Dear design office,

Our college runs an evening class in control engineering. We need one two-wheeled self-balancing robot for it, with two swinging arms, that students can drive, disturb and rewire. It is a single build: one this year, no series.

An Android phone that we own is to ride on it, sense the tilt and run our balancing program. The phone is 60 x 125 x 9.5 mm and weighs 115 g. It has a micro-USB socket in its foot and keys on both long sides, and it must come off without dismantling the robot.

The robot should stand no taller than 420 mm, be no wider than 220 mm and weigh at most 1.8 kg, so that it fits our lockers and one hand can lift it. It runs indoors on dry, hard floors with cables lying about, so please keep 25 mm clear under the body. It should travel at 0.3 m/s and right itself from a 10 degree lean.

The arms carry nothing, but they are part of the lesson. Each must swing from level in front to level behind, and raising both from hanging to level should move the whole robot's centre of mass by at least 8 mm.

We want two hours' running at an average of 15 W, charged from our two-cell, 7.4 V balance charger. One switch must cut all the drives. Students will hold a wheel or an arm still, and the wiring must stay safe when they do. It will also fall over often, and should survive that, phone included.

Students will bolt on parts from our kit. That needs 12.7 mm holes at 19.05 mm pitch, each with eight 6-32 screw holes on a 19.56 mm circle and four on a 38.1 mm circle.

A small prototype workshop will build it. There is no money or time for moulds or dies, and one person assembles it with hand tools.

The designer's answer:

**1. What the floor and the lean demand**

I start from a mass budget of 1.4 kg. The parts add up to more: body 1.19 kg, wheels 74 g each, arms 135 g each, about 1.61 kg in all. I size everything with that figure, 15.8 N.

- Lean: with all 1.46 kg above the wheels placed at shoulder height, 210 mm over the axle, 10 degrees needs 1.46 x 9.81 x 0.21 x sin 10° = 0.52 N m, or 0.26 N m a wheel.
- Landing: one wheel may take the whole 15.8 N. The shock of a fall comes on top and is left to a test.
- Held drives: every joint must bear its motor's stall torque.

**2. One open channel is the whole body**

A stack of decks on posts is the usual layout, but each deck adds screwed joints between the axle and the phone that measures tilt. A closed square tube is stiffer in torsion, but its wiring can't be reached. I choose an upright aluminium channel, 38.1 x 38.1 mm with a 2.3 mm wall, drilled to the kit's pattern on all three faces.

Its length is 16 pitches, 304.8 mm. From the foot it holds a 65 mm wiring bay, the 98 mm battery, the power board and the 70.5 mm I/O board, with wire space between and above. Thin steel liners cover the hole edges. They leave 32.9 mm for a battery 32 mm wide, less 0.4 mm for tape. Pouches swell with age, so the maker must state the pack's greatest width; above 32.5 mm, a thinner pack is needed.

The liners also close most of the free holes from behind, and drilling through them can pierce the battery. So a kit plate, 57.2 x 38.1 mm, stands on 20 mm spacers behind the web, below the phone, where no arm or wheel passes. It has two large holes, each with all its twelve screw holes free, and its own screws lie flush.

On the open side, tape alone would not guard the battery. A stiff cover of 3 mm polycarbonate, 102 mm long, lies on the channel's edges there, held by two hook-and-loop straps. They are stuck to the web and to the cover, so that it swings open like a door once they are undone at one wall.

**3. Wheel drives with the electronics inside**

Gearmotors with encoders would control speed better, but they need a separate driver board. Continuous-rotation servos contain gears and driver and take a plain pulse. The phone closes the loop on tilt, so I accept having no encoder.

The servo gives 2.35 N m at stall and 67 rpm unloaded. On 127 mm wheels that is 0.45 m/s. At 0.3 m/s (45 rpm) about 2.35 x (1 - 45/67) = 0.77 N m remains, three times the lean's demand. With 100 mm wheels, 0.3 m/s would take 57 rpm and leave 2.35 x (1 - 57/67) = 0.35 N m, too little over the lean's 0.26 N m.

**4. Keeping the wheel's bending load off the servo shaft**

A wheel fixed straight to the servo is simplest. At this track its load would sit 28 mm beyond the servo's collar: 15.8 N x 28 mm = 0.44 N m of bending on a small shaft in a plastic case.

So each wheel servo gets a cage: two side plates, and a bearing plate with a 12.7 x 19.05 mm ball bearing. A hub shaft runs through it. Taking moments about the spline, the bearing carries 15.8 x 26.1 / 14.7 = 28 N and the spline 12 N. Lying on its side is worse: the weight at the tyre's edge puts 15.8 x 63.5 / 14.7 = 68 N on each, and the servo takes the push along the shaft. That is left to a test.

Three supports in line would fight each other. The bearing plate therefore has 4.4 mm holes for 3.5 mm screws. The shaft is seated on the spline first, and the plate is tightened where the shaft holds it.

All four servos sit on 25.4 mm standoffs. With the 3.5 mm servo plate, these leave 2.9 mm behind the servo for its lead.

**5. A clear disc that is clamped**

The wheel is a 3 mm polycarbonate disc, so that students can see the drive. Acrylic is as clear, but a hard sideways fall can crack it. Screw heads would dent the plastic, so an aluminium ring spreads their load. At 0.25 N m, four screws give about 4 x 0.25 / (0.2 x 0.0035) = 1.4 kN. With friction of 0.2 at 9.5 mm mean radius that holds 2.7 N m, against 2.35 N m at stall. The margin is thin and needs a test, and creep in the plastic will eat into it. If the disc slips, the screws stop it in its holes with 2.35 / (4 x 0.0098) = 60 N each, or 60 / (3 x 3.5) = 5.7 MPa, about a tenth of polycarbonate's strength. A polyurethane tyre is stretched over the rim.

**6. Arms that move the balance**

Each arm carries two 47 g zinc cabinet knobs, 76.2 mm from the shoulder. Raising both arms moves the centre of mass up by 2 x 94 x 76.2 / 1610 = 8.9 mm from the knobs alone. Longer, lighter arms would do the same but sweep more room.

A level arm's knobs need 0.094 x 9.81 x 0.0762 = 0.07 N m, and the arm itself adds about 0.01 N m. The servo is rated at 0.22 N m and stalls at 0.67 N m. In use the load is small enough for the servo's own bearings, so the shoulders have no cage. A sideways fall on the knobs can put 1.2 N m of bending on that shaft, which needs a test. Students hold the arms, so nothing pointed stands on them.

The servo's 24-tooth spline sets the arm in 15 degree steps, so an arm can sit up to 7.5 degrees off its place. With 180 degrees of travel, one end could stop that far short of level. I therefore ask for a servo that turns at least 180 + 2 x 7.5 = 195 degrees, with the same mount and spline, and limit its pulses so that the arm stops at level.

**7. The phone is the gyroscope**

A sprung car holder would let the phone move against the body, and the program would chase that movement. Here a foam pad presses the phone against rigid lips at top and foot. The foot lip belongs to a clamp with two screws, so the phone comes off with one key. Cradle and clamp are printed nylon, because their windows, lips and grooves would take many milling set-ups.

**8. Current, fuses and one switch**

A two-cell, 5400 mAh pack holds 7.4 x 5.4 = 40 Wh, which is 2.7 hours at 15 W. With everything stalled the servos draw 3 + 3 + 2 + 2 = 10 A. Pack, plug and switch are rated at 15 A and feed a 12 A main fuse on the power board. Each servo branch has a resettable fuse, on wire good for 7 A.

Such a fuse trips only at twice its rating, so 3 A for a wheel and 2 A for an arm would let a held servo overheat. To trip at stall even at the servos' lowest 6 V, the fuses must be under 3 / 2 x 6 / 7.4 = 1.2 A for a wheel and 2 / 2 x 6 / 7.4 = 0.8 A for an arm. I take 1.1 A and 0.75 A. At 1.1 A a wheel still gives about 2.35 x 1.1 / 3 = 0.86 N m, more than the 0.77 N m that it has at 0.3 m/s.

The I/O board turns the phone's commands into pulses. The toggle switch sits in the foot and cuts all four drives.

**9. Leads that never cross a joint**

Servo cases stay still, so no lead flexes in use. The wheel leads enter through grommets at the second large hole and run over the battery under tape. The arm leads enter beside the power board. The USB lead passes through the web to the phone.

**Making one of each**

- Channel: sawn from stock section, drilled and milled.
- Plates, blocks and arms: milled from 6061-T6; edge holes drilled and tapped in jigs.
- Hub shafts and arm hubs: turned, with broached splines.
- Liners, clamp rings and foam pad: laser-cut flat.
- Wheel discs and battery cover: routed from 3 mm polycarbonate sheet, which leaves no heat stress at the holes.
- Holder plate: routed acetal. Tyres and top posts: turned.
- Cradle, clamp, board tray and plug guide: sintered PA12.
- Circuit boards: etched glass-epoxy; the power board is soldered by hand.
- Bought: servos, bearings, standoffs, spacers, knobs, straps, battery, switch, plugs and screws.

**Building and servicing it**

1. Glue in the liners, then screw on twelve of the sixteen standoffs while the channel is empty, since their screw heads lie inside.
2. Fit the holder plate, kit plate, power board, blocks and I/O board. Screw the I/O board down after the end blocks above it are tight.
3. Build each bearing cage on the bench with two of the remaining standoffs, then fit it. Close both ends.
4. Fit the arm servos, hubs and arms.
5. Bond in the battery, connect and tape the leads, strap on the battery's cover, and fit the wheels.
6. Fit the cradle, slide the phone under the top lip, and screw on the clamp.
7. Mate the battery plug in front of the channel and tuck it in.

For charging, the balance plug swings out of the open side. To change the pack, pull its plug, swing the cover open, undo the clip on its leads, lift the tape and the wires that cross it, and pull the free end of its stretch-release bond.

**Check against the brief**

- Height 420 mm: met, 374.6 mm over the top posts.
- Width 220 mm: met, 191.5 mm over the knobs.
- Mass 1.8 kg: met by the sum of parts, about 1.61 kg; the bumpers, the switch's longer wires and the branches' cut-offs, all named below, may together add 0.19 kg at most, to be weighed.
- Clearance 25 mm: met, 28.5 mm under the switch lever, and more once the switch has moved.
- Speed 0.3 m/s: met on servo ratings, 0.45 m/s unloaded and still 0.45 x 6 / 7.4 = 0.36 m/s at 6 V.
- Recovery from 10 degrees: torque is ample at 7.4 V, but to be tested. That lean calls for 9.81 x tan 10° = 1.7 m/s², which uses up the top speed in 0.26 s. Low wheel speed is the weak spot: at 6 V and 0.3 m/s only 1.9 x (1 - 45 / 54) = 0.32 N m a wheel is left. The whole motion, with the lag of phone and pulses, has to be calculated before release; if it falls short, the wheels need faster servos.
- Arm travel: met. The servo's 195 degrees cover the 180 from level to level and the 7.5 degrees by which the spline can set the arm off to either side.
- Balance shift 8 mm: met, 8.9 mm upward from the knobs alone. At 1.8 kg they still give 2 x 94 x 76.2 / 1800 = 8.0 mm, and the arms' own weight adds about 1 mm.
- Two hours at 15 W: met on capacity; the real draw is to be tested.
- 7.4 V balance charger: met, by the pack's three-pole plug, if the charger charges through a JST-XH socket, which the college has yet to confirm.
- One switch: missed in part. It cuts all four drives, but it is under the body and awkward to reach while the robot runs. It must move to the top end plate, on longer wires, with the I/O board notched and the wires' slack there laid lower to make room. How the longer wires pass both boards has to be worked out.
- Held drives: met for the wires, which bear 7 A against 3 A for a held wheel and 2 A for a held arm, until the branch fuse trips. Just under tripping, a wheel servo can still draw 2.2 A for long and an arm servo 1.5 A. That is over twice their rated third of stall and can overheat them, so each branch also needs a timed cut-off on the power board. The servo plugs' 5 A is a peak rating, so the warmth of plugs and servos at these currents is to be tested. Hard driving may trip the fuses too, which needs a test.
- Falls: missed. The cradle's rim stands 2.5 mm above the glass but absorbs little shock. A flat fall on the phone's side can still damage the phone, and a hard sideways fall can damage an arm servo, so survival isn't assured. Soft bumpers must land before the phone's rim and the knobs. Their size has to be set by drop tests, but at most (220 - 191.5) / 2 = 14 mm beyond each knob. The same tests must show that the polycarbonate discs and the battery's cover hold.
- Phone removal: met, two screws and the USB plug.
- Rewiring: met, the keyed servo and link plugs pull off by hand at the open side, once the tape is lifted.
- Kit pattern: met, by the two whole patterns on the kit plate. The channel's three faces have it too, but the liners close most of the free holes there, and they must not be drilled through, since the battery lies behind. The tapped holes in the wheel cages' side plates are open.
- No moulds or dies, hand assembly: met.

**Next**

1. Work out the switch's move to the top, the bumpers and the branches' cut-offs. The model that follows has none of them yet.
2. Hold its release until all three are in it and the recovery from 10 degrees has been calculated.

design.py (build123d, millimetres) builds the pieces and their assembly, and ends with product, the parts list, where each made piece names the folder of its shop programs. Part 1 of 3:

FILE: design.py
"""A two-wheeled balancing robot with weighted arms. x is the axle, the channel's open side faces -y."""

from math import asin, cos, degrees, radians, sin, sqrt, tan

from build123d import *


# Actobotics hub pattern and its 6-32 UNC screws
PITCH = 19.05  # from one large hole to the next
HUB_BORE = 12.7
HUB_R = 19.56 / 2  # eight screw holes round each large hole
DIAGONAL = HUB_R * cos(radians(45))
CORNER = 38.1 / 2 * cos(radians(45))  # four more on a 38.1 circle
SCREW_HOLE = 3.6
SHARED_HOLE = 4.1  # between two large holes, where their screw circles meet
FLOAT_HOLE = 4.4  # lets a plate find its own place, 0.45 each way, before its screws are tightened
UNC, UNC_PITCH, UNC_CORE = 3.5, 0.794, 2.7
LONG_SCREW, SHORT_SCREW, LEG_SCREW = 9.5, 7.9, 11.1
UNC_NUT = (6.35, 2.4)  # flats, height
CAP_HEAD = (5.7, 3.5, 2.8)  # diameter, height, key
BUTTON_HEAD = (6.6, 1.9, 2.0)
M2_HEAD, M3_HEAD = (3.8, 2, 1.5), (5.5, 3, 2.5)
M2_HOLE, M3_HOLE, M4_HOLE = 2.4, 3.4, 4.3
LEAD_IN = 0.3

# Body
CELLS = 16
LENGTH = CELLS * PITCH
SIDE, WALL = 38.1, 2.3
EDGE_BREAK = 0.25  # on the channel's outside, round each face and each hole; drawn square
LINER, LINER_HOLE, LINER_WINDOW, LINER_SETBACK = 0.3, 4.2, 6.5, 0.5  # thickness and holes
OUTER = SIDE / 2
INNER = OUTER - WALL - LINER
END_PLATE_R = 1.5
BLOCK = (8, 10.8, 7)  # off the wall, along the channel, across it
BLOCK_MARGIN, BLOCK_STEP, BLOCK_R = 2.8, 4.3, 0.5  # its end to the wall screw, and on to the front screw
BLOCK_HEEL_R = 2  # at the wall screw's end, where a standoff's screw lies close by
END_BLOCK_WIDTH, END_BLOCK_HEIGHT, END_BLOCK_MARGIN = 8.6, 12.3, 2.8
POST_D, POST_HEIGHT, POST_R, POST_THREAD, POST_DRILL = 10.5, 23, 4.5, 9, 11.5

# Wheels
WHEEL_D, TYRE_WIDTH, TYRE_BORE, TYRE_R = 127, 6.5, 116.5, 1.2
DISC_D, DISC_T, DISC_BORE, DISC_HOLE = 121, 3, 12.85, 3.8
CLAMP_RING_D, CLAMP_RING_T = 28, 2  # spreads the wheel screws' load over the polycarbonate
TYRE_GRIP = 2  # the tyre's groove is this much smaller than the disc

# Heights of the stations; the large holes count from the channel's foot
AXLE = WHEEL_D / 2
FOOT = AXLE - PITCH
TOP = FOOT + LENGTH
SHOULDER = FOOT + 12 * PITCH
WHEEL_LEAD_HOLE = FOOT + 2 * PITCH  # behind the servo
USB_HOLE = FOOT + 9 * PITCH
ARM_LEAD_HOLE = FOOT + 10 * PITCH
END_SCREW = PITCH / 2  # from either end of the channel

# Kit plate, on spacers behind the web; its screws use no hole of its two whole patterns
KIT_CELLS, KIT_SPACER, KIT_SCREW = 3, (6, M3_HOLE, 20), 30
KIT_SCREWS = [(x, z) for x in (-CORNER, CORNER) for z in (FOOT + CORNER, FOOT + KIT_CELLS * PITCH - CORNER)]

# Standard-size servo: 40 x 20 case, ear holes 48 x 10, 24-tooth spline, M3 centre screw
SERVO_L, SERVO_W, SERVO_R = 40, 20, 2
SERVO_MID = -PITCH / 2  # middle of the case from the output
SERVO_DOWN, SERVO_SHOULDER, SERVO_UP = 26, 6.5, 10  # from the underside of the ears
SERVO_SEAMS = (-22, -3)
EARS, EAR_W, EAR_T, EAR_HOLE, EAR_PITCH = 54, 18.5, 2.5, 4.4, (48, 10)
COLLAR_D, COLLAR_TOP = 13, 11.8
OUTLET, OUTLET_Z = (2.5, 4, 2.4), -23.8  # the lead's rubber outlet
FINS, FIN_T, FIN_PITCH, FIN_DEPTH, SINK_WALL = 9, 0.7, 1.4, 1.2, 1.8
CASE_SCREW_INSET, CASE_SCREW_HEAD, CASE_SCREW_ROOM = 2.2, (3.2, 1.6), (4.4, 2)  # diameter, height
SPLINE_TEETH, SPLINE_D, SPLINE_ROOT, SPLINE_TOP = 24, 5.8, 5.25, 15.5
SOCKET_DEPTH, SOCKET_FLOOR = 3.2, 6.5
SOCKET_GRIP = 0.03  # the socket is this much smaller than the spline, and the centre screw draws it on
SOCKET_MOUTH, RELIEF_D, RELIEF_W = 6.3, 6.4, 0.8  # its lead-in, and the groove in which the broach's chips break off
OUTPUT_D, OUTPUT_THREAD, CENTRE_SCREW = 6, 6, 8

# Servo mounts and bearing cages
STANDOFF_D, STANDOFF_LENGTH, STANDOFF_THREAD, STANDOFF_STUD = 6.35, 25.4, 9, 7.9
PLATE_T, PLATE_L, PLATE_W, PLATE_R = 3.5, 55.6, 33.6, 2.5
WINDOW_PLAY, NOTCH_W, NOTCH_DEPTH = 0.2, 4.4, 3.6
CAGE_LENGTH, SIDE_T, LEG_W, LEG_END, LEG_THREAD, LEG_DRILL = 25.4, 6.35, 3.9, 16.65, 8, 9
WAIST_R, WAIST, SIDE_FILLET = 12.9, 11.2, 1.6
SCALLOP_R, SCALLOP_DEPTH, SCALLOP_AT = 5, 0.6, 5.4
BEARING_BORE, BEARING_D, BEARING_W = 12.7, 19.05, 3.97  # R1212 ball bearing
SEAT_D, JOURNAL_D = BEARING_D - 0.02, BEARING_BORE - 0.03  # the outer ring is pressed in against its lip; the shaft slides in the inner one
END_FLOAT = 0.3  # the servo's spline sets the shaft's place, so its shoulder stands clear of the ring
BOSS_D, BOSS_TOP, LIP_BORE, SPOKE_W, SPOKE_FILLET = 23, 5.2, 17.5, 5.5, 2.5
FLANGE_D, FLANGE_T, FLANGE_GAP = 25.4, 4.8, 2.8
SHAFT_NOSE_D, SHAFT_SHOULDER_D, SHAFT_BORE = 12.5, 14.3, 6.4
PILOT_D, WHEEL_PILOT = 12.6, 4.5

# Distances from the middle plane; the shaft's shoulder and face count from its spline end
PLATE_X = OUTER + STANDOFF_LENGTH
EAR_X = PLATE_X + PLATE_T
HUB_X = EAR_X + SPLINE_TOP - SOCKET_DEPTH
BEARING_PLATE_X = EAR_X + CAGE_LENGTH
SHAFT_SHOULDER = BEARING_PLATE_X + BOSS_TOP + END_FLOAT - HUB_X
SHAFT_FACE = SHAFT_SHOULDER + FLANGE_GAP + FLANGE_T
DISC_X = HUB_X + SHAFT_FACE

# Arms
ARM_HUB_T = 3.5
ARM_X = HUB_X + ARM_HUB_T
ARM_T, ARM_ROOT, ARM_CORNER, ARM_TIP_R = 6, 25.4, 3.5, 6.5
REACH = 4 * PITCH
ARM_ANGLE = {-1: 35, 1: 38}  # from hanging, toward the phone's side
ARM_SWING = 90  # each way from hanging
KNOB_D, KNOB_HEIGHT, KNOB_BASE_D, KNOB_NECK_D, KNOB_COVE_R = 27, 26, 15, 9, 3
KNOB_BASE, KNOB_RING, KNOB_HEAD = 2.4, 11.4, 13.4  # heights at which the cove begins and ends, and the head begins
KNOB_THREAD, KNOB_DRILL, KNOB_STUD = 11, 13, 25

# Phone and its holder
HOLDER_W, HOLDER_WAIST, HOLDER_L, HOLDER_T, HOLDER_R, HOLDER_Z = 59, 55.6, 102, 4, 3, 289
HOLDER_SCREWS = [(x, z) for x in (-DIAGONAL, DIAGONAL) for z in (SHOULDER + DIAGONAL, TOP - PITCH - DIAGONAL)]
HOLDER_SCREW, HOLDER_COUNTERSINK = 12, 6.9
CRADLE_THREAD, CRADLE_SCREW, CRADLE_COUNTERSINK = 2, 6, 4.7
CRADLE_SCREWS = [(x, z) for x in (-23, 23) for z in (249, 332)]
CRADLE_W, CRADLE_L, CRADLE_R, CRADLE_EDGE, CRADLE_Z = 65, 130, 12, 2, 301.5
CRADLE_FLOOR, CRADLE_WINDOW, CRADLE_WINDOW_Z = 2, (55, 12), 346.5
PHONE_W, PHONE_L, PHONE_T, PHONE_R, PHONE_PLAY = 60, 125, 9.5, 9.5, 0.3
SCREEN = (52, 92, 0.2)
KEYS, KEY_AT, KEY_W, KEY_PROUD = {-1: 22, 1: 12}, 27, 2.2, 0.6  # lengths of the volume and the power key, and their place above the middle
KEY_WINDOW, KEY_MARGIN, USB_NOTCH = 6, 1.5, 12  # height of the keys' windows, and their room at each end
LIP, LIP_T, LIP_LEAD_IN = 5.5, 2.5, 0.8  # square lips over both ends of the phone
PHONE_PAD, PHONE_PAD_AT, PHONE_PAD_RIM, PHONE_PAD_T, PHONE_PAD_SQUEEZE = (36, 96), -12, 8, 1.5, 0.5
LUG, LUG_R, LUG_UNDER, LUG_OVER, CLAMP_GAP = (32, 10), 3, 3.5, 4, 0.3  # the lug for the clamp's screws, and its height under and over the floor
LUG_AT = -CRADLE_L / 2 - 4
CLAMP_SCREWS, CLAMP_SCREW, INSERT = [(x, LUG_AT) for x in (-11, 11)], 8, (4, 4)
PHONE_SLIDE = LIP + 1  # the phone is laid in this far below its place
PHONE_BACK = CRADLE_FLOOR + PHONE_PAD_T - PHONE_PAD_SQUEEZE
CRADLE_DEPTH = PHONE_BACK + PHONE_T + LIP_T
CRADLE_SPLIT = CRADLE_R - CRADLE_L / 2  # below this the walls belong to the clamp
CRADLE_Y = OUTER + HOLDER_T
PHONE_Y = CRADLE_Y + PHONE_BACK

# Battery: four bare pouches on edge, standing on two blocks
POUCHES, POUCH_T, POUCH_DEPTH, POUCH_R, BATTERY_L = 4, 8, 31, 1.8, 98
BATTERY_TAPER = (4.5, 11)
PROTECTOR, PROTECTOR_Y = (16, 22, 3), 4
BATTERY_SCREW_Z = FOOT + 3 * PITCH
TAPE_T, TAPE_Z, TAPE_L, RIDGE_W, RIDGE_H = 0.2, 128, 77, 3.2, 3.9
BATTERY_Z = BATTERY_SCREW_Z - BLOCK_MARGIN + BLOCK[1] + TAPE_T
BOND, BOND_TAB = (29, 0.4, 90), 8  # double-sided tape behind the pack, and its free end
BATTERY_FACE = INNER - BOND[1] - POUCH_DEPTH
STRAP_Z, STRAP_L, STRAP_FOOT, STRAP_RISE = 244, 10.5, -14.5, 4.3
COVER_L, COVER_STRAP, COVER_STRAP_Z = 102, (16, 1.5), (116, 186)  # the battery's cover, and its straps' width, thickness and places
WRAPS = {"top": (INNER, -13.5, 319, 23.5, 16), "middle": (INNER, -14, 294.5, 31, 15), "bay": (12.5, -14, 80.5, 15.5, 12)}  # x of its +x side, y, z, width, length
WRAP_DEPTH, WRAP_R = 9, 3

# Boards; the servos' plugs and their header have a pitch of 2.54
BOARD_T, PIN_PITCH, PIN, PIN_HOLE, PIN_OUT, PIN_TAIL = 1.6, 2.54, 0.64, 1, 6, 3
PLUG_HEIGHT, PLUG_KEY, CONTACT_GRIP = 12, 0.8, 0.02  # contacts spring by this much
SERVOS = 4
GUIDE_WALL, GUIDE_PLAY, GUIDE_HEIGHT = 1, 0.2, 9.5
LINK_POLES, LINK_PITCH, LINK_PIN, LINK_HOLE = 7, 2, 0.5, 0.8
LINK_STRIP = (2.6, 15.2, 5)
LINK_SOCKET, LINK_WALL, LINK_FLOOR, LINK_PLUG, LINK_KEY = (4.5, 15.9, 6), 0.5, 1.5, 8, 1
IO_W, IO_L, IO_R, IO_HOLE = 32, 70.5, 1.5, 4
IO_SPACER = (6.35, SCREW_HOLE, 2)  # lifts the USB plug clear of the block
IO_BLOCKS = (SHOULDER - DIAGONAL, TOP - PITCH + DIAGONAL)
IO_Z, IO_Y = sum(IO_BLOCKS) / 2, DIAGONAL - BLOCK[2] / 2 - IO_SPACER[2]
IO_HOLES = [(i * (INNER - BLOCK[0] / 2), k * (IO_BLOCKS[1] - IO_Z - BLOCK_STEP)) for i in (-1, 1) for k in (-1, 1)]
IO_LINK = (-8.9, -18.6)
IO_USB_X = -4.5
TRAY_HEIGHT, TRAY_FLOOR, TRAY_RIM, TRAY_BOSS, POWER_SCREW = 4, 1.2, 1, 5, 12  # under the power board
POWER_Z, POWER_Y = 248, INNER - TRAY_HEIGHT
POWER_SCREWS = [(x, ARM_LEAD_HOLE + CORNER) for x in (-CORNER, CORNER)]  # through two of the web's holes into the holder plate
POWER_HOLES = [(x, z - POWER_Z) for x, z in POWER_SCREWS]
POWER_OUTLINE = [(-10, -15.5), (10, -15.5), (10, -4.4), (16, -4.4), (16, 16.6), (-1.5, 16.6), (-1.5, 13.5), (-16, 13.5), (-16, -4.4), (-10, -4.4)]
POWER_R = 1
SERVO_HEADER, LINK_HEADER = (4.6, -8.6), (1.5, 8.2)
SUPPLY_PADS, SUPPLY_HOLE = {"plus": (-13.1, 5.7), "minus": (8.2, -0.1)}, 2.15
USB_SHELL, USB_GRIP, USB_SOCKET, USB_GAP = (6.9, 1.8, 5.5), (10.6, 8.5, 13), (7.5, 2.5, 5.5), 0.6  # micro-B, with the largest grip that its standard allows

# Main switch, battery plug and the guards in the channel's large holes
SWITCH_CASE, SWITCH_Z, SWITCH_BUSH_D, SWITCH_BUSH, SWITCH_LEVER, SWITCH_TILT = (26, 14, 10), 49.5, 12, 12, 9, 13
SWITCH_PIVOT, SWITCH_BALL, SWITCH_TIP_D = 9, 4.2, 4.5
TERMINAL, TERMINAL_AT = (0.8, 6.3, 8), 8
SWITCH_NUT = (14, 2)
CONNECTOR, CONNECTOR_AT, CONNECTOR_PITCH = (10.2, 5.2), (-8.9, -15.7, 82), 5  # XT30; the place is where its halves meet
CONNECTOR_BODY, CONNECTOR_NOSE, CONNECTOR_SHELL, CONNECTOR_WALL, CONNECTOR_KEY, SLEEVE = 5.5, 6, 10.5, 0.7, 1.4, 4
CLIP_D, CLIP_W, CLIP_T, CLIP_BEND, CLIP_HOLE, CLIP_REACH, CLIP_END = 7, 10, 1.2, 1, 4.4, 11.5, 16.5  # nylon P-clip on the pack's leads
CLIP_SCREW, CLIP_LEGS = (DIAGONAL, BATTERY_SCREW_Z - DIAGONAL), 2 * CLIP_T + 0.2
CHARGE_PLUG, CHARGE_PLUG_AT, CHARGE_PITCH = (4.1, 9.8, 7.5), (14, -13, 62.5), 2.5  # JST-XH, three poles
GUARD_D, GUARD_T, GUARD_BORE, BUSHING_L, BUSHING_BARB = 14.5, 1, 9.5, 8.5, 0.4
DOME_HEIGHT, DOME_BORE = 4, 3.2
WIRE, SUPPLY_WIRE, BATTERY_WIRE, USB_WIRE = 1.2, 2.4, 3.4, 2.8
SERVO_COLOURS = ("yellow", "red", "black")

SIDES = (-1, 1)
ON_BASE = (Align.CENTER, Align.CENTER, Align.MIN)
HANGING = (Align.CENTER, Align.CENTER, Align.MAX)


# Hole patterns

def large_holes(cells):
    """Along, across: the large holes of a strip of so many pitches."""
    return [(k * PITCH, 0) for k in range(1, cells)]


def shared_holes(cells):
    return [((k + 0.5) * PITCH, 0) for k in range(cells)]


def screw_holes(cells):
    rows = [(k * PITCH + u, i * v) for k in range(cells) for v in (CORNER, DIAGONAL) for u in (v, PITCH - v) for i in SIDES]
    return rows + [(u, i * HUB_R) for u, _ in large_holes(cells) for i in SIDES]


def hub_holes(count=8, start=0):
    return [(HUB_R * cos(radians(start + k * 360 / count)), HUB_R * sin(radians(start + k * 360 / count))) for k in range(count)]


def square(half):
    return [(i * half, k * half) for i in SIDES for k in SIDES]


def grid(columns, rows, centre=(0, 0), pitch=PIN_PITCH):
    """The pins of a header, row by row from the top."""
    return [(centre[0] + (i - (columns - 1) / 2) * pitch, centre[1] + ((rows - 1) / 2 - k) * pitch) for k in range(rows) for i in range(columns)]


def link_pins(centre=(0, 0)):
    return grid(1, LINK_POLES, centre, LINK_PITCH)


def spline_outline(grip=0.0):
    step = 180 / SPLINE_TEETH
    radii = [(SPLINE_D - grip) / 2, (SPLINE_ROOT - grip) / 2] * SPLINE_TEETH
    return [(r * cos(radians(k * step)), r * sin(radians(k * step))) for k, r in enumerate(radii)]


def spline_socket():
    """The room for a servo's spline in a hub: lead-in, teeth, and a relief groove that keeps the floor clean."""
    with BuildPart() as socket:
        with BuildSketch():
            Polygon(*spline_outline(SOCKET_GRIP), align=None)
        extrude(amount=SOCKET_DEPTH)
        Cone(SOCKET_MOUTH / 2, SOCKET_MOUTH / 2 - 1, 1, align=ON_BASE)
        with Locations((0, 0, SOCKET_DEPTH)):
            Cylinder(RELIEF_D / 2, RELIEF_W, align=HANGING)
    return socket.part


def drill_point(d):
    return d / 2 / tan(radians(59))


def blind_thread(d, core, thread, drill):
    """Half section of a tapped blind hole that rises from z = 0, from its point to its mouth."""
    return [(0, drill + drill_point(core)), (core / 2, drill), (core / 2, thread), (d / 2, thread), (d / 2, 0)]


# Screws through each wall, as y and z
WHEEL_STANDOFFS = [(y, z) for z in (AXLE - CORNER, AXLE + PITCH + CORNER) for y in (-CORNER, CORNER)]
ARM_STANDOFFS = [(y, z) for z in (SHOULDER - PITCH - CORNER, SHOULDER + CORNER) for y in (-CORNER, CORNER)]
ACCESS_STEP = 2 * CORNER - PITCH  # from a standoff's hole to the next in its row
ACCESS = [(WHEEL_STANDOFFS[3][1], -1), (ARM_STANDOFFS[1][1], 1), (ARM_STANDOFFS[3][1], -1)]  # a standoff by the web, and the side of it on which a driver passes the wall
ACCESS_HOLES = [(z + way * ACCESS_STEP - FOOT, CORNER) for z, way in ACCESS]  # opened to the size of the shared holes
FRONT_BLOCK, BATTERY_BLOCK = (-CORNER, TOP - PITCH + CORNER), (-HUB_R, BATTERY_SCREW_Z)
LOWER_IO_BLOCK, UPPER_IO_BLOCK = [(DIAGONAL, z) for z in IO_BLOCKS]
FOOT_BLOCK, HEAD_BLOCK = (0, FOOT + END_SCREW), (0, TOP - END_SCREW)
BLOCK_SCREWS = [FRONT_BLOCK, BATTERY_BLOCK, LOWER_IO_BLOCK, UPPER_IO_BLOCK, FOOT_BLOCK, HEAD_BLOCK]
END_PLATE_HOLES = [(i * (PITCH - DIAGONAL), k * DIAGONAL) for i in SIDES for k in SIDES]
EAR_HOLES = [(SERVO_MID + i * EAR_PITCH[0] / 2, k * EAR_PITCH[1] / 2) for i in SIDES for k in SIDES]
PLATE_HOLES = [(x + u, v) for x in (0, -PITCH) for u, v in square(CORNER)] + [(x, k * CORNER) for x in (PITCH - CORNER, CORNER - 2 * PITCH) for k in SIDES]


# Body

def make_channel():
    """Lies along x on its web, walls up."""
    with BuildPart() as channel:
        with BuildSketch(Plane.YZ):
            Rectangle(SIDE, SIDE, align=(Align.CENTER, Align.MIN))
            with Locations((0, WALL)):
                Rectangle(SIDE - 2 * WALL, SIDE, align=(Align.CENTER, Align.MIN), mode=Mode.SUBTRACT)
        extrude(amount=LENGTH)
        with BuildSketch(Plane.XY, Plane(origin=(0, OUTER, OUTER), x_dir=(1, 0, 0), z_dir=(0, -1, 0)), Plane(origin=(0, -OUTER, OUTER), x_dir=(1, 0, 0), z_dir=(0, 1, 0))):
            for holes, d in ((large_holes(CELLS), HUB_BORE), (shared_holes(CELLS), SHARED_HOLE), (screw_holes(CELLS), SCREW_HOLE)):
                with Locations(*holes):
                    Circle(d / 2)
        extrude(amount=WALL, mode=Mode.SUBTRACT)
        with Locations(*[(x, 0, OUTER - y) for x, y in ACCESS_HOLES]):
            Cylinder(SHARED_HOLE / 2, SIDE, rotation=(90, 0, 0), mode=Mode.SUBTRACT)
    return channel.part


def make_wall_liner():
    """Keeps the bare pouches off the edges of the holes. x runs up the channel, y toward its open side."""
    with BuildPart() as liner:
        with BuildSketch():
            with Locations((LINER_SETBACK, WALL - OUTER)):
                Rectangle(LENGTH - 2 * LINER_SETBACK, SIDE - WALL - LINER_SETBACK, align=Align.MIN)
            with Locations(*[(z - FOOT, -y) for y, z in BLOCK_SCREWS]):
                Circle(LINER_HOLE / 2, mode=Mode.SUBTRACT)
            with Locations(*[(z - FOOT, -y) for y, z in WHEEL_STANDOFFS + ARM_STANDOFFS]):  # these heads bear on the wall itself
                Circle(LINER_WINDOW / 2, mode=Mode.SUBTRACT)
            with Locations(*[(z - FOOT, -y) for y, z in WHEEL_STANDOFFS + ARM_STANDOFFS if y > 0]):
                Rectangle(LINER_WINDOW, LINER_WINDOW, align=(Align.CENTER, Align.MAX), mode=Mode.SUBTRACT)
            with Locations(*[(z + way * ACCESS_STEP / 2 - FOOT, -CORNER - LINER_WINDOW / 2) for z, way in ACCESS]):
                RectangleRounded(ACCESS_STEP + LINER_WINDOW, 2 * LINER_WINDOW, LINER_WINDOW / 2, mode=Mode.SUBTRACT)
            with Locations((WHEEL_LEAD_HOLE - FOOT, 0), (ARM_LEAD_HOLE - FOOT, 0)):
                Circle(HUB_BORE / 2, mode=Mode.SUBTRACT)
        extrude(amount=LINER)
    return liner.part


def make_web_liner():
    with BuildPart() as liner:
        with BuildSketch():
            with Locations((LENGTH / 2, 0)):
                Rectangle(LENGTH - 2 * LINER_SETBACK, 2 * INNER - LINER_SETBACK)
            with Locations(*[(z - FOOT, -x) for x, z in HOLDER_SCREWS + [CLIP_SCREW]]):
                Circle(LINER_HOLE / 2, mode=Mode.SUBTRACT)
            with Locations(*[(z - FOOT, x + (LINER_HOLE / 2 if x > 0 else -LINER_HOLE / 2)) for x, z in KIT_SCREWS]):  # open to the liner's edge
                SlotOverall(2 * LINER_HOLE, LINER_HOLE, rotation=90, mode=Mode.SUBTRACT)
            with Locations(*[(z - FOOT, -x) for x, z in POWER_SCREWS]):
                Circle(M3_HOLE / 2, mode=Mode.SUBTRACT)
            with Locations(*[(z - FOOT, side * INNER) for y, z in WHEEL_STANDOFFS + ARM_STANDOFFS if y > 0 for side in SIDES]):  # clear of the standoffs' screws
                RectangleRounded(LINER_WINDOW, 2 * (CAP_HEAD[1] + LINER_SETBACK), 1, mode=Mode.SUBTRACT)
            with Locations((USB_HOLE - FOOT, 0)):
                Circle(HUB_BORE / 2, mode=Mode.SUBTRACT)
        extrude(amount=LINER)
    return liner.part


def make_end_plate():
    """Two pitches of the channel's pattern. The holes over the end blocks take up the scatter of channel, liners and glue."""
    with BuildPart() as plate:
        with BuildSketch():
            RectangleRounded(SIDE, SIDE, END_PLATE_R)
            with Locations((-PITCH, 0)):
                for holes, d in ((large_holes(2), HUB_BORE), (shared_holes(2), SHARED_HOLE), (screw_holes(2), SCREW_HOLE)):
                    with Locations(*holes):
                        Circle(d / 2, mode=Mode.SUBTRACT)
            with Locations(*END_PLATE_HOLES):
                Circle(FLOAT_HOLE / 2, mode=Mode.SUBTRACT)
        extrude(amount=WALL)
    return plate.part


def make_kit_plate():
    """Three pitches of the channel's pattern, for the students' parts. x runs up the channel, z away from the web."""
    with BuildPart() as plate:
        with BuildSketch():
            with Locations((KIT_CELLS * PITCH / 2, 0)):
                RectangleRounded(KIT_CELLS * PITCH, SIDE, END_PLATE_R)
            for holes, d in ((large_holes(KIT_CELLS), HUB_BORE), (shared_holes(KIT_CELLS), SHARED_HOLE), (screw_holes(KIT_CELLS), SCREW_HOLE)):
                with Locations(*holes):
                    Circle(d / 2, mode=Mode.SUBTRACT)
        extrude(amount=WALL)
        with Locations(*[(z - FOOT, x, WALL) for x, z in KIT_SCREWS]):
            CounterSinkHole(M3_HOLE / 2, HOLDER_COUNTERSINK / 2, counter_sink_angle=90)  # ISO 10642 M3
    return plate.part


def make_battery_cover():
    """Lies on the channel's edges in front of the bare pouches; cut from the wheel discs' sheet."""
    with BuildPart() as cover:
        with BuildSketch():
            RectangleRounded(SIDE, COVER_L, END_PLATE_R)
        extrude(amount=DISC_T)
    return cover.part


def make_attachment_block():
    """Two tapped holes at right angles; the wall screw enters along z."""
    off_wall, along, across = BLOCK
    with BuildPart() as block:
        with BuildSketch() as outline:
            with Locations((along / 2 - BLOCK_MARGIN, 0)):
                Rectangle(along, across)
            fillet(outline.vertices().group_by(Axis.X)[-1], BLOCK_R)
            fillet(outline.vertices().group_by(Axis.X)[0], BLOCK_HEEL_R)
            Circle(UNC / 2, mode=Mode.SUBTRACT)
        extrude(amount=off_wall)
        with Locations((BLOCK_STEP, 0, off_wall / 2)):
            Cylinder(UNC / 2, across, rotation=(90, 0, 0), mode=Mode.SUBTRACT)
    return block.part


def end_block_outline():
    with BuildSketch() as outline:
        with Locations((END_BLOCK_HEIGHT / 2 - END_SCREW, DIAGONAL / 2)):
            RectangleRounded(END_BLOCK_HEIGHT, DIAGONAL + 2 * END_BLOCK_MARGIN, BLOCK_R)
    return outline.sketch


def make_end_block():
    """Takes a wall screw along z and an end plate's screw along x."""
    with BuildPart() as block:
        with BuildSketch():
            add(end_block_outline())
            Circle(UNC / 2, mode=Mode.SUBTRACT)
        extrude(amount=END_BLOCK_WIDTH)
        with Locations((END_BLOCK_HEIGHT / 2 - END_SCREW, DIAGONAL, END_BLOCK_WIDTH / 2)):
            Cylinder(UNC / 2, END_BLOCK_HEIGHT, rotation=(0, 90, 0), mode=Mode.SUBTRACT)
    return block.part


def make_top_post():
    with BuildPart() as post:
        with BuildSketch(Plane.XZ) as section:
            Polygon(*blind_thread(UNC, UNC_CORE, POST_THREAD, POST_DRILL), (POST_D / 2, 0), (POST_D / 2, POST_HEIGHT), (0, POST_HEIGHT), align=None)
            fillet(section.vertices().group_by(Axis.Y)[-1].sort_by(Axis.X)[-1], POST_R)
        revolve(axis=Axis.Z)
    return post.part


# Servo mounts and bearing cages

def make_standoff():
    with BuildPart() as standoff:
        Cylinder(STANDOFF_D / 2, STANDOFF_LENGTH, align=ON_BASE)
        chamfer(standoff.edges().filter_by(GeomType.CIRCLE), LEAD_IN)
        Hole(UNC_CORE / 2)
        with Locations((0, 0, STANDOFF_LENGTH), Location((0, 0, 0), (180, 0, 0))):
            Hole(UNC / 2, STANDOFF_THREAD)
    return standoff.part


def make_cage_standoff():
    """Its stud passes the servo plate into a side plate's leg, and its shoulder clamps the two"""
    with BuildPart() as standoff:
        Cylinder(STANDOFF_D / 2, STANDOFF_LENGTH, align=ON_BASE)
        with Locations((0, 0, STANDOFF_LENGTH)):
            Cylinder(UNC / 2, STANDOFF_STUD, align=ON_BASE)
        chamfer(standoff.edges().filter_by(GeomType.CIRCLE).group_by(SortBy.RADIUS)[-1] + standoff.edges().group_by(Axis.Z)[-1], LEAD_IN)
        Cylinder(UNC / 2, STANDOFF_THREAD, align=ON_BASE, mode=Mode.SUBTRACT)
    return standoff.part


def make_servo_plate():
    """The servo's output lies on z. The notches pass its lead."""
    with BuildPart() as plate:
        with BuildSketch():
            with Locations((SERVO_MID, 0)):
                RectangleRounded(PLATE_L, PLATE_W, PLATE_R)
                RectangleRounded(SERVO_L + 2 * WINDOW_PLAY, SERVO_W + 2 * WINDOW_PLAY, SERVO_R + WINDOW_PLAY, mode=Mode.SUBTRACT)
                SlotOverall(SERVO_L + 2 * NOTCH_DEPTH, NOTCH_W, mode=Mode.SUBTRACT)
        extrude(amount=PLATE_T)
        with Locations(*PLATE_HOLES, *EAR_HOLES):
            Hole(SCREW_HOLE / 2)
    return plate.part


def make_side_plate():
    """Four legs, tapped on edge, round a hub pattern whose holes are tapped and plain in turn."""
    gap = CAGE_LENGTH - 2 * LEG_W
    with BuildPart() as plate:
        with BuildSketch() as outline:
            Rectangle(gap, 2 * WAIST)
            Circle(WAIST_R)
            Rectangle(gap, 2 * LEG_END, mode=Mode.INTERSECT)
            with GridLocations(CAGE_LENGTH - LEG_W, 0, 2, 1):
                Rectangle(LEG_W, 2 * LEG_END)
            fillet([v for v in outline.vertices() if abs(abs(v.Y) - WAIST) < 0.01], SIDE_FILLET)
            with GridLocations(CAGE_LENGTH + 2 * (SCALLOP_R - SCALLOP_DEPTH), 2 * SCALLOP_AT, 2, 2):
                Circle(SCALLOP_R, mode=Mode.SUBTRACT)
        extrude(amount=SIDE_T / 2, both=True)
        Hole(HUB_BORE / 2)
        with Locations(*hub_holes(4, 45)):
            Hole(SCREW_HOLE / 2)
        with Locations(*hub_holes(4)):
            Hole(UNC / 2)
        for d, depth in ((UNC_CORE, LEG_DRILL), (UNC, LEG_THREAD)):
            with GridLocations(CAGE_LENGTH - depth, 2 * CORNER, 2, 2):
                Cylinder(d / 2, depth, rotation=(0, 90, 0), mode=Mode.SUBTRACT)
    return plate.part


def make_bearing_plate():
    """Four spokes round the bearing's seat; the lip takes the outer ring. It floats on its screws until the hub shaft, seated on the servo's spline, has centred it."""
    with BuildPart() as plate:
        with BuildSketch() as outline:
            Circle(BOSS_D / 2)
            for angle in (45, -45):
                Rectangle(SIDE, SPOKE_W, rotation=angle)
            with Locations(*square(CORNER)):
                RectangleRounded(SIDE_T, SIDE_T, 2 * BLOCK_R)
            pad_edge = CORNER - SIDE_T / 2
            inside = [v for v in outline.vertices() if abs(abs(abs(v.X) - abs(v.Y)) - SPOKE_W / sqrt(2)) < 0.01 and min(abs(v.X), abs(v.Y)) < pad_edge + 0.01]
            fillet(inside, SPOKE_FILLET)
        extrude(amount=PLATE_T)
        Cylinder(BOSS_D / 2, BOSS_TOP, align=ON_BASE)
        with Locations((0, 0, BOSS_TOP)):
            CounterBoreHole(LIP_BORE / 2, SEAT_D / 2, BEARING_W)
        chamfer(plate.edges().group_by(Axis.Z)[-1].sort_by(SortBy.RADIUS)[0], LEAD_IN)
        with Locations(*square(CORNER)):
            Hole(FLOAT_HOLE / 2)
    return plate.part


def hub_shaft_profile():
    """Radius and height of the outside, from the spline end."""
    seat, flange = SHAFT_SHOULDER - BEARING_W - 1, SHAFT_FACE - FLANGE_T
    nose, rim, pilot, end = SHAFT_NOSE_D / 2, FLANGE_D / 2, PILOT_D / 2, SHAFT_FACE + WHEEL_PILOT
    return [(nose - LEAD_IN, 0), (nose, LEAD_IN), (nose, seat - LEAD_IN), (JOURNAL_D / 2, seat), (JOURNAL_D / 2, SHAFT_SHOULDER), (SHAFT_SHOULDER_D / 2, SHAFT_SHOULDER),
            (SHAFT_SHOULDER_D / 2, flange), (rim - LEAD_IN, flange), (rim, flange + LEAD_IN), (rim, SHAFT_FACE - LEAD_IN), (rim - LEAD_IN, SHAFT_FACE),
            (pilot, SHAFT_FACE), (pilot, end - LEAD_IN), (pilot - LEAD_IN, end)]


def make_hub_shaft():
    """Spline socket, bearing seat, flange and pilot; the centre screw goes down the bore."""
    end = SHAFT_FACE + WHEEL_PILOT
    with BuildPart() as shaft:
        with BuildSketch(Plane.XZ):
            Polygon((M3_HOLE / 2, 0), *hub_shaft_profile(), (SHAFT_BORE / 2, end), (SHAFT_BORE / 2, SOCKET_FLOOR), (M3_HOLE / 2, SOCKET_FLOOR), align=None)
        revolve(axis=Axis.Z)
        add(spline_socket(), mode=Mode.SUBTRACT)
        with Locations(*[(x, y, SHAFT_FACE) for x, y in hub_holes()]):
            Hole(UNC / 2, FLANGE_T)
    return shaft.part


# Wheels

def hub_disc(d, thickness):
    with BuildPart() as disc:
        with BuildSketch():
            Circle(d / 2)
            Circle(DISC_BORE / 2, mode=Mode.SUBTRACT)
            with Locations(*hub_holes(4, 45)):
                Circle(DISC_HOLE / 2, mode=Mode.SUBTRACT)
        extrude(amount=thickness)
    return disc.part


def make_wheel_disc():
    return hub_disc(DISC_D, DISC_T)


def make_clamp_ring():
    """With the screws at 0.25 N m it presses the disc on the flange with 4 MPa, which holds the servo's stall torque."""
    return hub_disc(CLAMP_RING_D, CLAMP_RING_T)


def make_tyre():
    """Stretched over the disc, whose rim sits in the groove. Drawn at its free size"""
    with BuildPart() as tyre:
        Cylinder(WHEEL_D / 2, TYRE_WIDTH)
        fillet(tyre.edges().filter_by(GeomType.CIRCLE), TYRE_R)
        Hole(TYRE_BORE / 2)
        Cylinder((DISC_D - TYRE_GRIP) / 2, DISC_T, mode=Mode.SUBTRACT)
    return tyre.part


# Arms

def arm_hub_profile():
    rim, pilot = FLANGE_D / 2, PILOT_D / 2
    return [(rim - LEAD_IN, 0), (rim, LEAD_IN), (rim, ARM_HUB_T - LEAD_IN), (rim - LEAD_IN, ARM_HUB_T), (pilot, ARM_HUB_T), (pilot, SOCKET_FLOOR - LEAD_IN), (pilot - LEAD_IN, SOCKET_FLOOR)]


def make_arm_hub():
    with BuildPart() as hub:
        with BuildSketch(Plane.XZ):
            Polygon((M3_HOLE / 2, 0), *arm_hub_profile(), (M3_HOLE / 2, SOCKET_FLOOR), align=None)
        revolve(axis=Axis.Z)
        add(spline_socket(), mode=Mode.SUBTRACT)
        with Locations(*hub_holes()):
            Hole(UNC / 2)
    return hub.part


def make_arm():
    """A square root on the hub pattern, its corners cut off, that tapers to the knobs."""
    half = ARM_ROOT / 2
    taper = asin((half - ARM_TIP_R) / REACH)
    tip = (REACH + ARM_TIP_R * sin(taper), ARM_TIP_R * cos(taper))
    bend = tip[0] - (half - tip[1]) / tan(taper)
    with BuildPart() as arm:
        with BuildSketch() as outline:
            with BuildLine():
                Polyline(tip, (bend, half), (-half, half), (-half, -half), (bend, -half), (tip[0], -tip[1]))
                ThreePointArc((tip[0], -tip[1]), (REACH + ARM_TIP_R, 0), tip)
            make_face()
            chamfer(outline.vertices().group_by(Axis.X)[0], ARM_CORNER)
        extrude(amount=ARM_T)
        Hole(HUB_BORE / 2)
        with Locations(*hub_holes(4, 45)):
            Hole(SCREW_HOLE / 2)
        with Locations((REACH, 0)):
            Hole(M4_HOLE / 2)
    return arm.part


def knob_crown():
    """The crown's radius, and the point at which it runs into the round rim."""
    base, rim = KNOB_BASE_D / 2, (KNOB_D - KNOB_BASE_D) / 2
    rise = KNOB_HEIGHT - KNOB_HEAD - rim
    crown = (base ** 2 + rise ** 2 - rim ** 2) / (2 * (rise - rim))
    lean = asin(base / (crown - rim))
    return crown, (base + rim * sin(lean), KNOB_HEAD + rim + rim * cos(lean))


def make_knob():
    """A cabinet knob, here a balancing weight: base, coved neck, ring and head."""
    base, neck = KNOB_BASE_D / 2, KNOB_NECK_D / 2
    crown, blend = knob_crown()
    with BuildPart() as knob:
        with BuildSketch(Plane.XZ):
            with BuildLine():
                Polyline((0, KNOB_HEIGHT), *blind_thread(4, 3.3, KNOB_THREAD, KNOB_DRILL), (base, 0), (base, KNOB_BASE))
                RadiusArc((base, KNOB_BASE), (neck, KNOB_BASE + KNOB_COVE_R), KNOB_COVE_R)
                Line((neck, KNOB_BASE + KNOB_COVE_R), (neck, KNOB_RING - KNOB_COVE_R))
                RadiusArc((neck, KNOB_RING - KNOB_COVE_R), (base, KNOB_RING), KNOB_COVE_R)
                Line((base, KNOB_RING), (base, KNOB_HEAD))
                ThreePointArc((base, KNOB_HEAD), (KNOB_D / 2, KNOB_HEAD + KNOB_D / 2 - base), blend)
                RadiusArc(blend, (0, KNOB_HEIGHT), -crown)
            make_face()
        revolve(axis=Axis.Z)
    return knob.part


# Phone holder; z points away from the web

def make_holder_plate():
    w, half = HOLDER_W / 2, HOLDER_L / 2
    with BuildPart() as plate:
        with BuildSketch() as outline:
            with BuildLine():
                for i in SIDES:
                    Line((-w, i * half), (w, i * half))
                    ThreePointArc((i * w, -half), (i * HOLDER_WAIST / 2, 0), (i * w, half))
            make_face()
            fillet(outline.vertices(), HOLDER_R)
        extrude(amount=HOLDER_T)
        with Locations(*[(x, z - HOLDER_Z, HOLDER_T) for x, z in HOLDER_SCREWS]):
            CounterSinkHole(M3_HOLE / 2, HOLDER_COUNTERSINK / 2, counter_sink_angle=90)  # ISO 10642 M3
        with Locations(*[(x, z - HOLDER_Z) for x, z in CRADLE_SCREWS + POWER_SCREWS]):
            Hole(CRADLE_THREAD / 2)
    return plate.part


def phone_shell():
    """Floor, walls and a square lip over each end of the phone: what cradle and clamp make together."""
    pocket = (PHONE_W + 2 * PHONE_PLAY, PHONE_L + 2 * PHONE_PLAY, PHONE_R + PHONE_PLAY)
    with BuildPart() as shell:
        with BuildSketch():
            RectangleRounded(CRADLE_W, CRADLE_L, CRADLE_R)
        extrude(amount=CRADLE_DEPTH)
        fillet(shell.edges().group_by(Axis.Z)[0], CRADLE_EDGE)
        fillet(shell.edges().group_by(Axis.Z)[-1], CRADLE_EDGE / 2)
        with BuildSketch(Plane.XY.offset(CRADLE_FLOOR)):
            RectangleRounded(*pocket)
        extrude(amount=CRADLE_DEPTH - CRADLE_FLOOR - LIP_T, mode=Mode.SUBTRACT)
        with BuildSketch(Plane.XY.offset(CRADLE_DEPTH)):
            RectangleRounded(*pocket)
            Rectangle(CRADLE_W, PHONE_L - 2 * LIP, mode=Mode.INTERSECT)
        extrude(amount=-LIP_T, mode=Mode.SUBTRACT)
    return shell.part


def make_phone_cradle():
    """Open at its foot: the phone is laid on the pad and pushed up under the fixed lip. Windows clear its camera and its keys; both walls run on to the lip and carry it."""
    lip_edge, lip_face, key_height = PHONE_L / 2 - LIP, CRADLE_DEPTH - LIP_T, PHONE_BACK + PHONE_T / 2
    with BuildPart() as cradle:
        add(phone_shell())
        with Locations((0, CRADLE_SPLIT, CRADLE_FLOOR)):
            Box(2 * CRADLE_W, 2 * CRADLE_R, CRADLE_DEPTH, align=(Align.CENTER, Align.MAX, Align.MIN), mode=Mode.SUBTRACT)
        with BuildSketch(Plane.YZ):
            Polygon((lip_edge, lip_face), (lip_edge + LIP_LEAD_IN, lip_face), (lip_edge, lip_face + LIP_LEAD_IN), align=None)
        extrude(amount=PHONE_W / 2 - LIP / 2, both=True, mode=Mode.SUBTRACT)
        for side, length in KEYS.items():
            with BuildSketch(Plane.YZ):
                with Locations((KEY_AT, key_height)):
                    SlotOverall(length + 2 * KEY_MARGIN, KEY_WINDOW)
            extrude(amount=side * CRADLE_W, mode=Mode.SUBTRACT)
            with Locations((side * PHONE_W / 2, KEY_AT - PHONE_SLIDE, key_height - KEY_W)):  # the key's way in, down the inside of the wall
                Box(2 * (KEY_PROUD + PHONE_PLAY), length + 2 * KEY_MARGIN, CRADLE_DEPTH, align=ON_BASE, mode=Mode.SUBTRACT)
        with BuildSketch():
            with Locations((0, CRADLE_WINDOW_Z - CRADLE_Z)):
                RectangleRounded(*CRADLE_WINDOW, 1)
        extrude(amount=CRADLE_FLOOR, mode=Mode.SUBTRACT)
        with BuildSketch(Plane.XY.offset(CRADLE_FLOOR)):
            with Locations((0, LUG_AT + LUG_R / 2)):
                RectangleRounded(LUG[0], LUG[1] + LUG_R, LUG_R)
        extrude(amount=-CRADLE_FLOOR)
        with BuildSketch():
            with Locations((0, LUG_AT)):
                RectangleRounded(*LUG, LUG_R)
        extrude(amount=-LUG_UNDER)
        with Locations(*CLAMP_SCREWS):
            Hole(INSERT[0] / 2)
        with Locations(*[(x, z - CRADLE_Z) for x, z in POWER_SCREWS]):
            Hole(M3_HOLE / 2)  # room for the tips of the power board's screws
        with Locations(*[(x, z - CRADLE_Z, CRADLE_FLOOR) for x, z in CRADLE_SCREWS]):
            CounterSinkHole(M2_HOLE / 2, CRADLE_COUNTERSINK / 2, depth=CRADLE_FLOOR, counter_sink_angle=90)  # ISO 10642 M2
    return cradle.part


def make_phone_clamp():
    """Closes the cradle's foot; two screws draw its lip down on the phone. The USB plug passes under the lip"""
    with BuildPart() as clamp:
        add(phone_shell())
        with Locations((0, CRADLE_SPLIT - CLAMP_GAP, CRADLE_FLOOR)):
            Box(2 * CRADLE_W, 2 * CRADLE_R, CRADLE_DEPTH, align=(Align.CENTER, Align.MAX, Align.MIN), mode=Mode.INTERSECT)
        with BuildSketch(Plane.XY.offset(CRADLE_FLOOR)):
            with Locations((0, LUG_AT + LUG_R / 2)):
                RectangleRounded(LUG[0], LUG[1] + LUG_R, LUG_R)
            Rectangle(CRADLE_W, PHONE_L + 2 * PHONE_PLAY, mode=Mode.SUBTRACT)
        extrude(amount=LUG_OVER)
        with Locations((0, LUG_AT, CRADLE_FLOOR)):
            Box(USB_NOTCH, 2 * LUG[1], CRADLE_DEPTH - CRADLE_FLOOR - LIP_T, align=ON_BASE, mode=Mode.SUBTRACT)
        with Locations(*CLAMP_SCREWS):
            Hole(M3_HOLE / 2)
    return clamp.part


def make_phone_pad():
    """Adhesive foam that presses the phone, the robot's gyroscope, against both lips. Drawn at its free thickness"""
    with BuildPart() as pad:
        with BuildSketch():
            RectangleRounded(*PHONE_PAD, PHONE_PAD_RIM / 2)
            RectangleRounded(PHONE_PAD[0] - 2 * PHONE_PAD_RIM, PHONE_PAD[1] - 2 * PHONE_PAD_RIM, PHONE_PAD_RIM / 4, mode=Mode.SUBTRACT)
        extrude(amount=PHONE_PAD_T)
    return pad.part


# Boards, bare

def make_io_board():
    with BuildPart() as board:
        with BuildSketch():
            RectangleRounded(IO_W, IO_L, IO_R)
            with Locations(*IO_HOLES):
                Circle(IO_HOLE / 2, mode=Mode.SUBTRACT)
            with Locations(*link_pins(IO_LINK)):
                Circle(LINK_HOLE / 2, mode=Mode.SUBTRACT)
        extrude(amount=BOARD_T)
    return board.part


def power_outline():
    """Notched for the bushings and the standoffs' screws."""
    with BuildSketch() as outline:
        Polygon(*POWER_OUTLINE, align=None)
        fillet(outline.vertices(), POWER_R)
    return outline.sketch


def make_power_board():
    with BuildPart() as board:
        with BuildSketch():
            add(power_outline())
            for holes, d in ((grid(3, SERVOS, SERVO_HEADER), PIN_HOLE), (link_pins(LINK_HEADER), LINK_HOLE), (SUPPLY_PADS.values(), SUPPLY_HOLE), (POWER_HOLES, M2_HOLE)):
                with Locations(*holes):
                    Circle(d / 2, mode=Mode.SUBTRACT)
        extrude(amount=BOARD_T)
    return board.part


def make_board_tray():
    """Carries the power board on its rim; its closed floor lies between the solder tails and the liner"""
    with BuildPart() as tray:
        with BuildSketch():
            add(power_outline())
        extrude(amount=TRAY_HEIGHT)
        with BuildSketch(Plane.XY.offset(TRAY_FLOOR)):
            Polygon(*POWER_OUTLINE, align=None)
            offset(amount=-TRAY_RIM, kind=Kind.INTERSECTION)
            with Locations(*POWER_HOLES):
                Circle(TRAY_BOSS / 2, mode=Mode.SUBTRACT)
        extrude(amount=TRAY_HEIGHT, mode=Mode.SUBTRACT)
        with Locations(*POWER_HOLES):
            Hole(M2_HOLE / 2)
    return tray.part


def make_plug_guide():
    """Stands round the servo header, higher than its pins; a plug enters only with its key in one of the slots"""
    width, length = 3 * PIN_PITCH + 2 * GUIDE_PLAY, SERVOS * PIN_PITCH + 2 * GUIDE_PLAY
    with BuildPart() as guide:
        with BuildSketch():
            with Locations((-PLUG_KEY / 2, 0)):
                RectangleRounded(width + PLUG_KEY + 2 * GUIDE_WALL, length + 2 * GUIDE_WALL, GUIDE_WALL / 2)
            Rectangle(width, length, mode=Mode.SUBTRACT)
        extrude(amount=GUIDE_HEIGHT)
        chamfer(guide.faces().sort_by(Axis.Z)[-1].inner_wires()[0].edges(), LEAD_IN)
        with Locations(*grid(1, SERVOS, (-width / 2, 0))):
            Box(2 * PLUG_KEY, PLUG_KEY + 2 * GUIDE_PLAY, GUIDE_HEIGHT, align=ON_BASE, mode=Mode.SUBTRACT)
    return guide.part


# Bought units

def servo_case(finned):
    """Ears on z = 0, output on z; the lead leaves by the base at +x."""
    near, far = SERVO_MID + SERVO_L / 2, SERVO_MID - SERVO_L / 2
    with BuildPart() as case:
        with BuildSketch(Plane.XY.offset(-SERVO_DOWN)):
            with Locations((SERVO_MID, 0)):
                RectangleRounded(SERVO_L, SERVO_W, SERVO_R)
        extrude(amount=SERVO_DOWN + SERVO_UP)
        with BuildSketch(Plane.XZ):  # the lid slopes off at both ends
            Polygon((far, SERVO_SHOULDER), (far + 7, SERVO_UP), (far, SERVO_UP), align=None)
            Polygon((near, SERVO_UP - 2), (near, SERVO_UP), (near - 2.5, SERVO_UP), align=None)
        extrude(amount=SERVO_W, both=True, mode=Mode.SUBTRACT)
        with Locations((0, 0, SERVO_UP)):
            Cone(COLLAR_D / 2 + 1, COLLAR_D / 2 - 0.5, COLLAR_TOP - SERVO_UP, align=ON_BASE)
        with Locations((0, 0, COLLAR_TOP)):
            Hole(OUTPUT_D / 2 + 0.05, COLLAR_TOP - SERVO_SHOULDER)
        with BuildSketch():
            with Locations((SERVO_MID, 0)):
                RectangleRounded(EARS, EAR_W, 1.5)
            with Locations(*EAR_HOLES):
                Circle(EAR_HOLE / 2, mode=Mode.SUBTRACT)
            with Locations((SERVO_MID, 0)):
                with GridLocations(EARS, EAR_PITCH[1], 2, 2):
                    Rectangle(EAR_HOLE, EAR_HOLE / 2, mode=Mode.SUBTRACT)
        extrude(amount=EAR_T)
        with BuildSketch(Plane.XZ):  # a rib on each ear
            with Locations((SERVO_MID, EAR_T)):
                Polygon((-EARS / 2 + 1, 0), (EARS / 2 - 1, 0), (SERVO_L / 2, 2), (-SERVO_L / 2, 2), align=None)
        extrude(amount=0.6, both=True)
        grooves = [(z, 0.3, 0.3) for z in SERVO_SEAMS[finned:]] + [(SERVO_SEAMS[0], (FINS - 1) * FIN_PITCH + FIN_T, SINK_WALL)] * finned
        for z, height, depth in grooves:  # seams between base, middle and lid, and the heat sink's seat
            with BuildSketch(Plane.XY.offset(z)):
                with Locations((SERVO_MID, 0)):
                    Rectangle(SERVO_L + 1, SERVO_W + 1)
                    RectangleRounded(SERVO_L - 2 * depth, SERVO_W - 2 * depth, SERVO_R - depth, mode=Mode.SUBTRACT)
            extrude(amount=height, mode=Mode.SUBTRACT)
        with Locations((near + OUTLET[0] / 2, 0, OUTLET_Z)):
            Box(*OUTLET)
        with Locations((SERVO_MID, 0, CASE_SCREW_ROOM[1] - SERVO_DOWN)):  # the heads of the four case screws, in the base's open corners
            with GridLocations(SERVO_L - 2 * CASE_SCREW_INSET, SERVO_W - 2 * CASE_SCREW_INSET, 2, 2):
                Box(CASE_SCREW_ROOM[0], *CASE_SCREW_ROOM, align=HANGING, mode=Mode.SUBTRACT)
                Cylinder(CASE_SCREW_HEAD[0] / 2, CASE_SCREW_HEAD[1], align=HANGING)
    return case.part


def make_arm_servo_case():
    return servo_case(False)


def make_wheel_servo_case():
    return servo_case(True)


def make_wheel_servo_heat_sink():
    """The finned middle of the wheel servo's case."""
    with BuildPart() as sink:
        with BuildSketch(*[Plane.XY.offset(SERVO_SEAMS[0] + k * FIN_PITCH) for k in range(FINS)]):
            with Locations((SERVO_MID, 0)):
                RectangleRounded(SERVO_L, SERVO_W, SERVO_R)
        extrude(amount=FIN_T)
        for depth, mode in ((FIN_DEPTH, Mode.ADD), (SINK_WALL, Mode.SUBTRACT)):
            with BuildSketch(Plane.XY.offset(SERVO_SEAMS[0])):
                with Locations((SERVO_MID, 0)):
                    RectangleRounded(SERVO_L - 2 * depth, SERVO_W - 2 * depth, SERVO_R - depth)
            extrude(amount=(FINS - 1) * FIN_PITCH + FIN_T, mode=mode)
    return sink.part

def make_servo_output():
    with BuildPart() as output:
        with BuildSketch(Plane.XY.offset(COLLAR_TOP)):
            Polygon(*spline_outline(), align=None)
        extrude(amount=SPLINE_TOP - COLLAR_TOP)
        with Locations((0, 0, SPLINE_TOP)):
            Cone(SPLINE_D / 2 - LEAD_IN + SPLINE_D, SPLINE_D / 2 - LEAD_IN, SPLINE_D, align=HANGING, mode=Mode.INTERSECT)  # the tip's lead-in
        with Locations((0, 0, SERVO_SHOULDER)):
            Cylinder(OUTPUT_D / 2, COLLAR_TOP - SERVO_SHOULDER, align=ON_BASE)
        with Locations((0, 0, SPLINE_TOP)):
            Hole(3 / 2, OUTPUT_THREAD)
    return output.part


def ring(outside, bore, height):
    with BuildPart() as part:
        Cylinder(outside / 2, height, align=ON_BASE)
        Hole(bore / 2)
        chamfer(part.edges().filter_by(GeomType.CIRCLE), 0.2)
    return part.part


def make_bearing_inner_ring():
    return ring(BEARING_BORE + 2.4, BEARING_BORE, BEARING_W)


def make_bearing_outer_ring():
    return ring(BEARING_D, BEARING_BORE + 2.5, BEARING_W)


def make_battery():
    """x across the pouches, z up; they draw together toward the tabs at the foot."""
    half = POUCHES * POUCH_T / 2
    with BuildPart() as battery:
        with BuildSketch():
            with GridLocations(POUCH_T, 0, POUCHES, 1):
                RectangleRounded(POUCH_T, POUCH_DEPTH, POUCH_R)
        extrude(amount=BATTERY_L)
        with BuildSketch(Plane.XZ):
            Polygon((half - BATTERY_TAPER[0], 0), (half, 0), (half, BATTERY_TAPER[1]), align=None)
            mirror(about=Plane.YZ)
        extrude(amount=POUCH_DEPTH, both=True, mode=Mode.SUBTRACT)
    return battery.part


def make_battery_protector():
    """The pack's protection board, sleeved, on the pouches' tabs."""
    with BuildPart() as protector:
        Box(*PROTECTOR, align=HANGING)
        chamfer(protector.edges().group_by(Axis.Z)[0], 0.5)
    return protector.part


def make_battery_lining():
    """Tape between the bare pouches and the metal of the liners and of the two blocks"""
    depth, on_web = INNER - BATTERY_FACE, (Align.CENTER, Align.MAX)
    with BuildPart() as lining:
        with BuildSketch():
            Rectangle(2 * INNER, depth - TAPE_T, align=on_web)
            with Locations((0, -TAPE_T)):
                Rectangle(2 * (INNER - TAPE_T), depth, align=on_web, mode=Mode.SUBTRACT)
        extrude(amount=BATTERY_L + TAPE_T)
        Box(BOND[0] + 1, 2 * TAPE_T, BOND[2] + 1, align=ON_BASE, mode=Mode.SUBTRACT)  # where the pack is bonded to the web's liner
        with BuildSketch():
            with Locations(*[(side * (INNER - BLOCK[0] / 2), BATTERY_BLOCK[0] - INNER) for side in SIDES]):
                Rectangle(BLOCK[0], BLOCK[2])
        extrude(amount=TAPE_T)
    return lining.part


def make_battery_bond():
    """Holds the back of every pouch to the web's liner; stretched by its free end, it lets go"""
    with BuildPart() as bond:
        with Locations((0, 0, -BOND_TAB)):
            Box(BOND[0], BOND[1], BOND[2] + BOND_TAB, align=(Align.CENTER, Align.MAX, Align.MIN))
    return bond.part


def make_battery_tape():
    """Holds the wires down: stuck on the pouches and on both liners, with a ridge over each run of wire."""
    with BuildPart() as tape:
        with BuildSketch():
            Rectangle(2 * INNER, RIDGE_H, align=(Align.CENTER, Align.MAX))
            with Locations((0, -TAPE_T)):
                Rectangle(2 * (INNER - TAPE_T), RIDGE_H, align=(Align.CENTER, Align.MAX), mode=Mode.SUBTRACT)
            for grow, mode in ((TAPE_T, Mode.ADD), (0, Mode.SUBTRACT)):
                with GridLocations(POUCH_T, 0, POUCHES - 1, 1):
                    RectangleRounded(2 * (RIDGE_W + grow), 2 * (RIDGE_H + grow), RIDGE_W - 1 + grow, mode=mode)
            Rectangle(2 * INNER, 2 * RIDGE_H, align=(Align.CENTER, Align.MIN), mode=Mode.SUBTRACT)
        extrude(amount=TAPE_L)
    return tape.part


def make_cover_strap():
    """Hook and loop, stuck to the web and to the battery's cover; undone at one wall, it lets the cover swing open."""
    width, thickness = COVER_STRAP
    with BuildPart() as strap:
        with BuildSketch():
            RectangleRounded(SIDE + 2 * thickness, SIDE + DISC_T + 2 * thickness, thickness)
            Rectangle(SIDE, SIDE + DISC_T, mode=Mode.SUBTRACT)
        extrude(amount=width)
    return strap.part


def make_shoulder_tape():
    """Spans the channel and holds down the slack above the power board."""
    with BuildPart() as tape:
        with BuildSketch():
            for shrink, mode in ((0, Mode.ADD), (TAPE_T, Mode.SUBTRACT)):
                RectangleRounded(2 * (INNER - shrink), 2 * (STRAP_RISE - shrink), 2 - shrink, mode=mode)
            with Locations((0, STRAP_RISE / 2)):
                Rectangle(2 * INNER, STRAP_RISE, align=(Align.CENTER, Align.MIN), mode=Mode.SUBTRACT)
        extrude(amount=STRAP_L)
    return tape.part


def make_wrap(where):
    """Two turns of tape round a bundle of slack."""
    width, length = WRAPS[where][3:]
    with BuildPart() as wrap:
        with BuildSketch():
            with Locations((-width / 2, 0)):
                for shrink, mode in ((0, Mode.ADD), (2 * TAPE_T, Mode.SUBTRACT)):
                    RectangleRounded(width - 2 * shrink, WRAP_DEPTH - 2 * shrink, WRAP_R - shrink, mode=mode)
        extrude(amount=length)
    return wrap.part
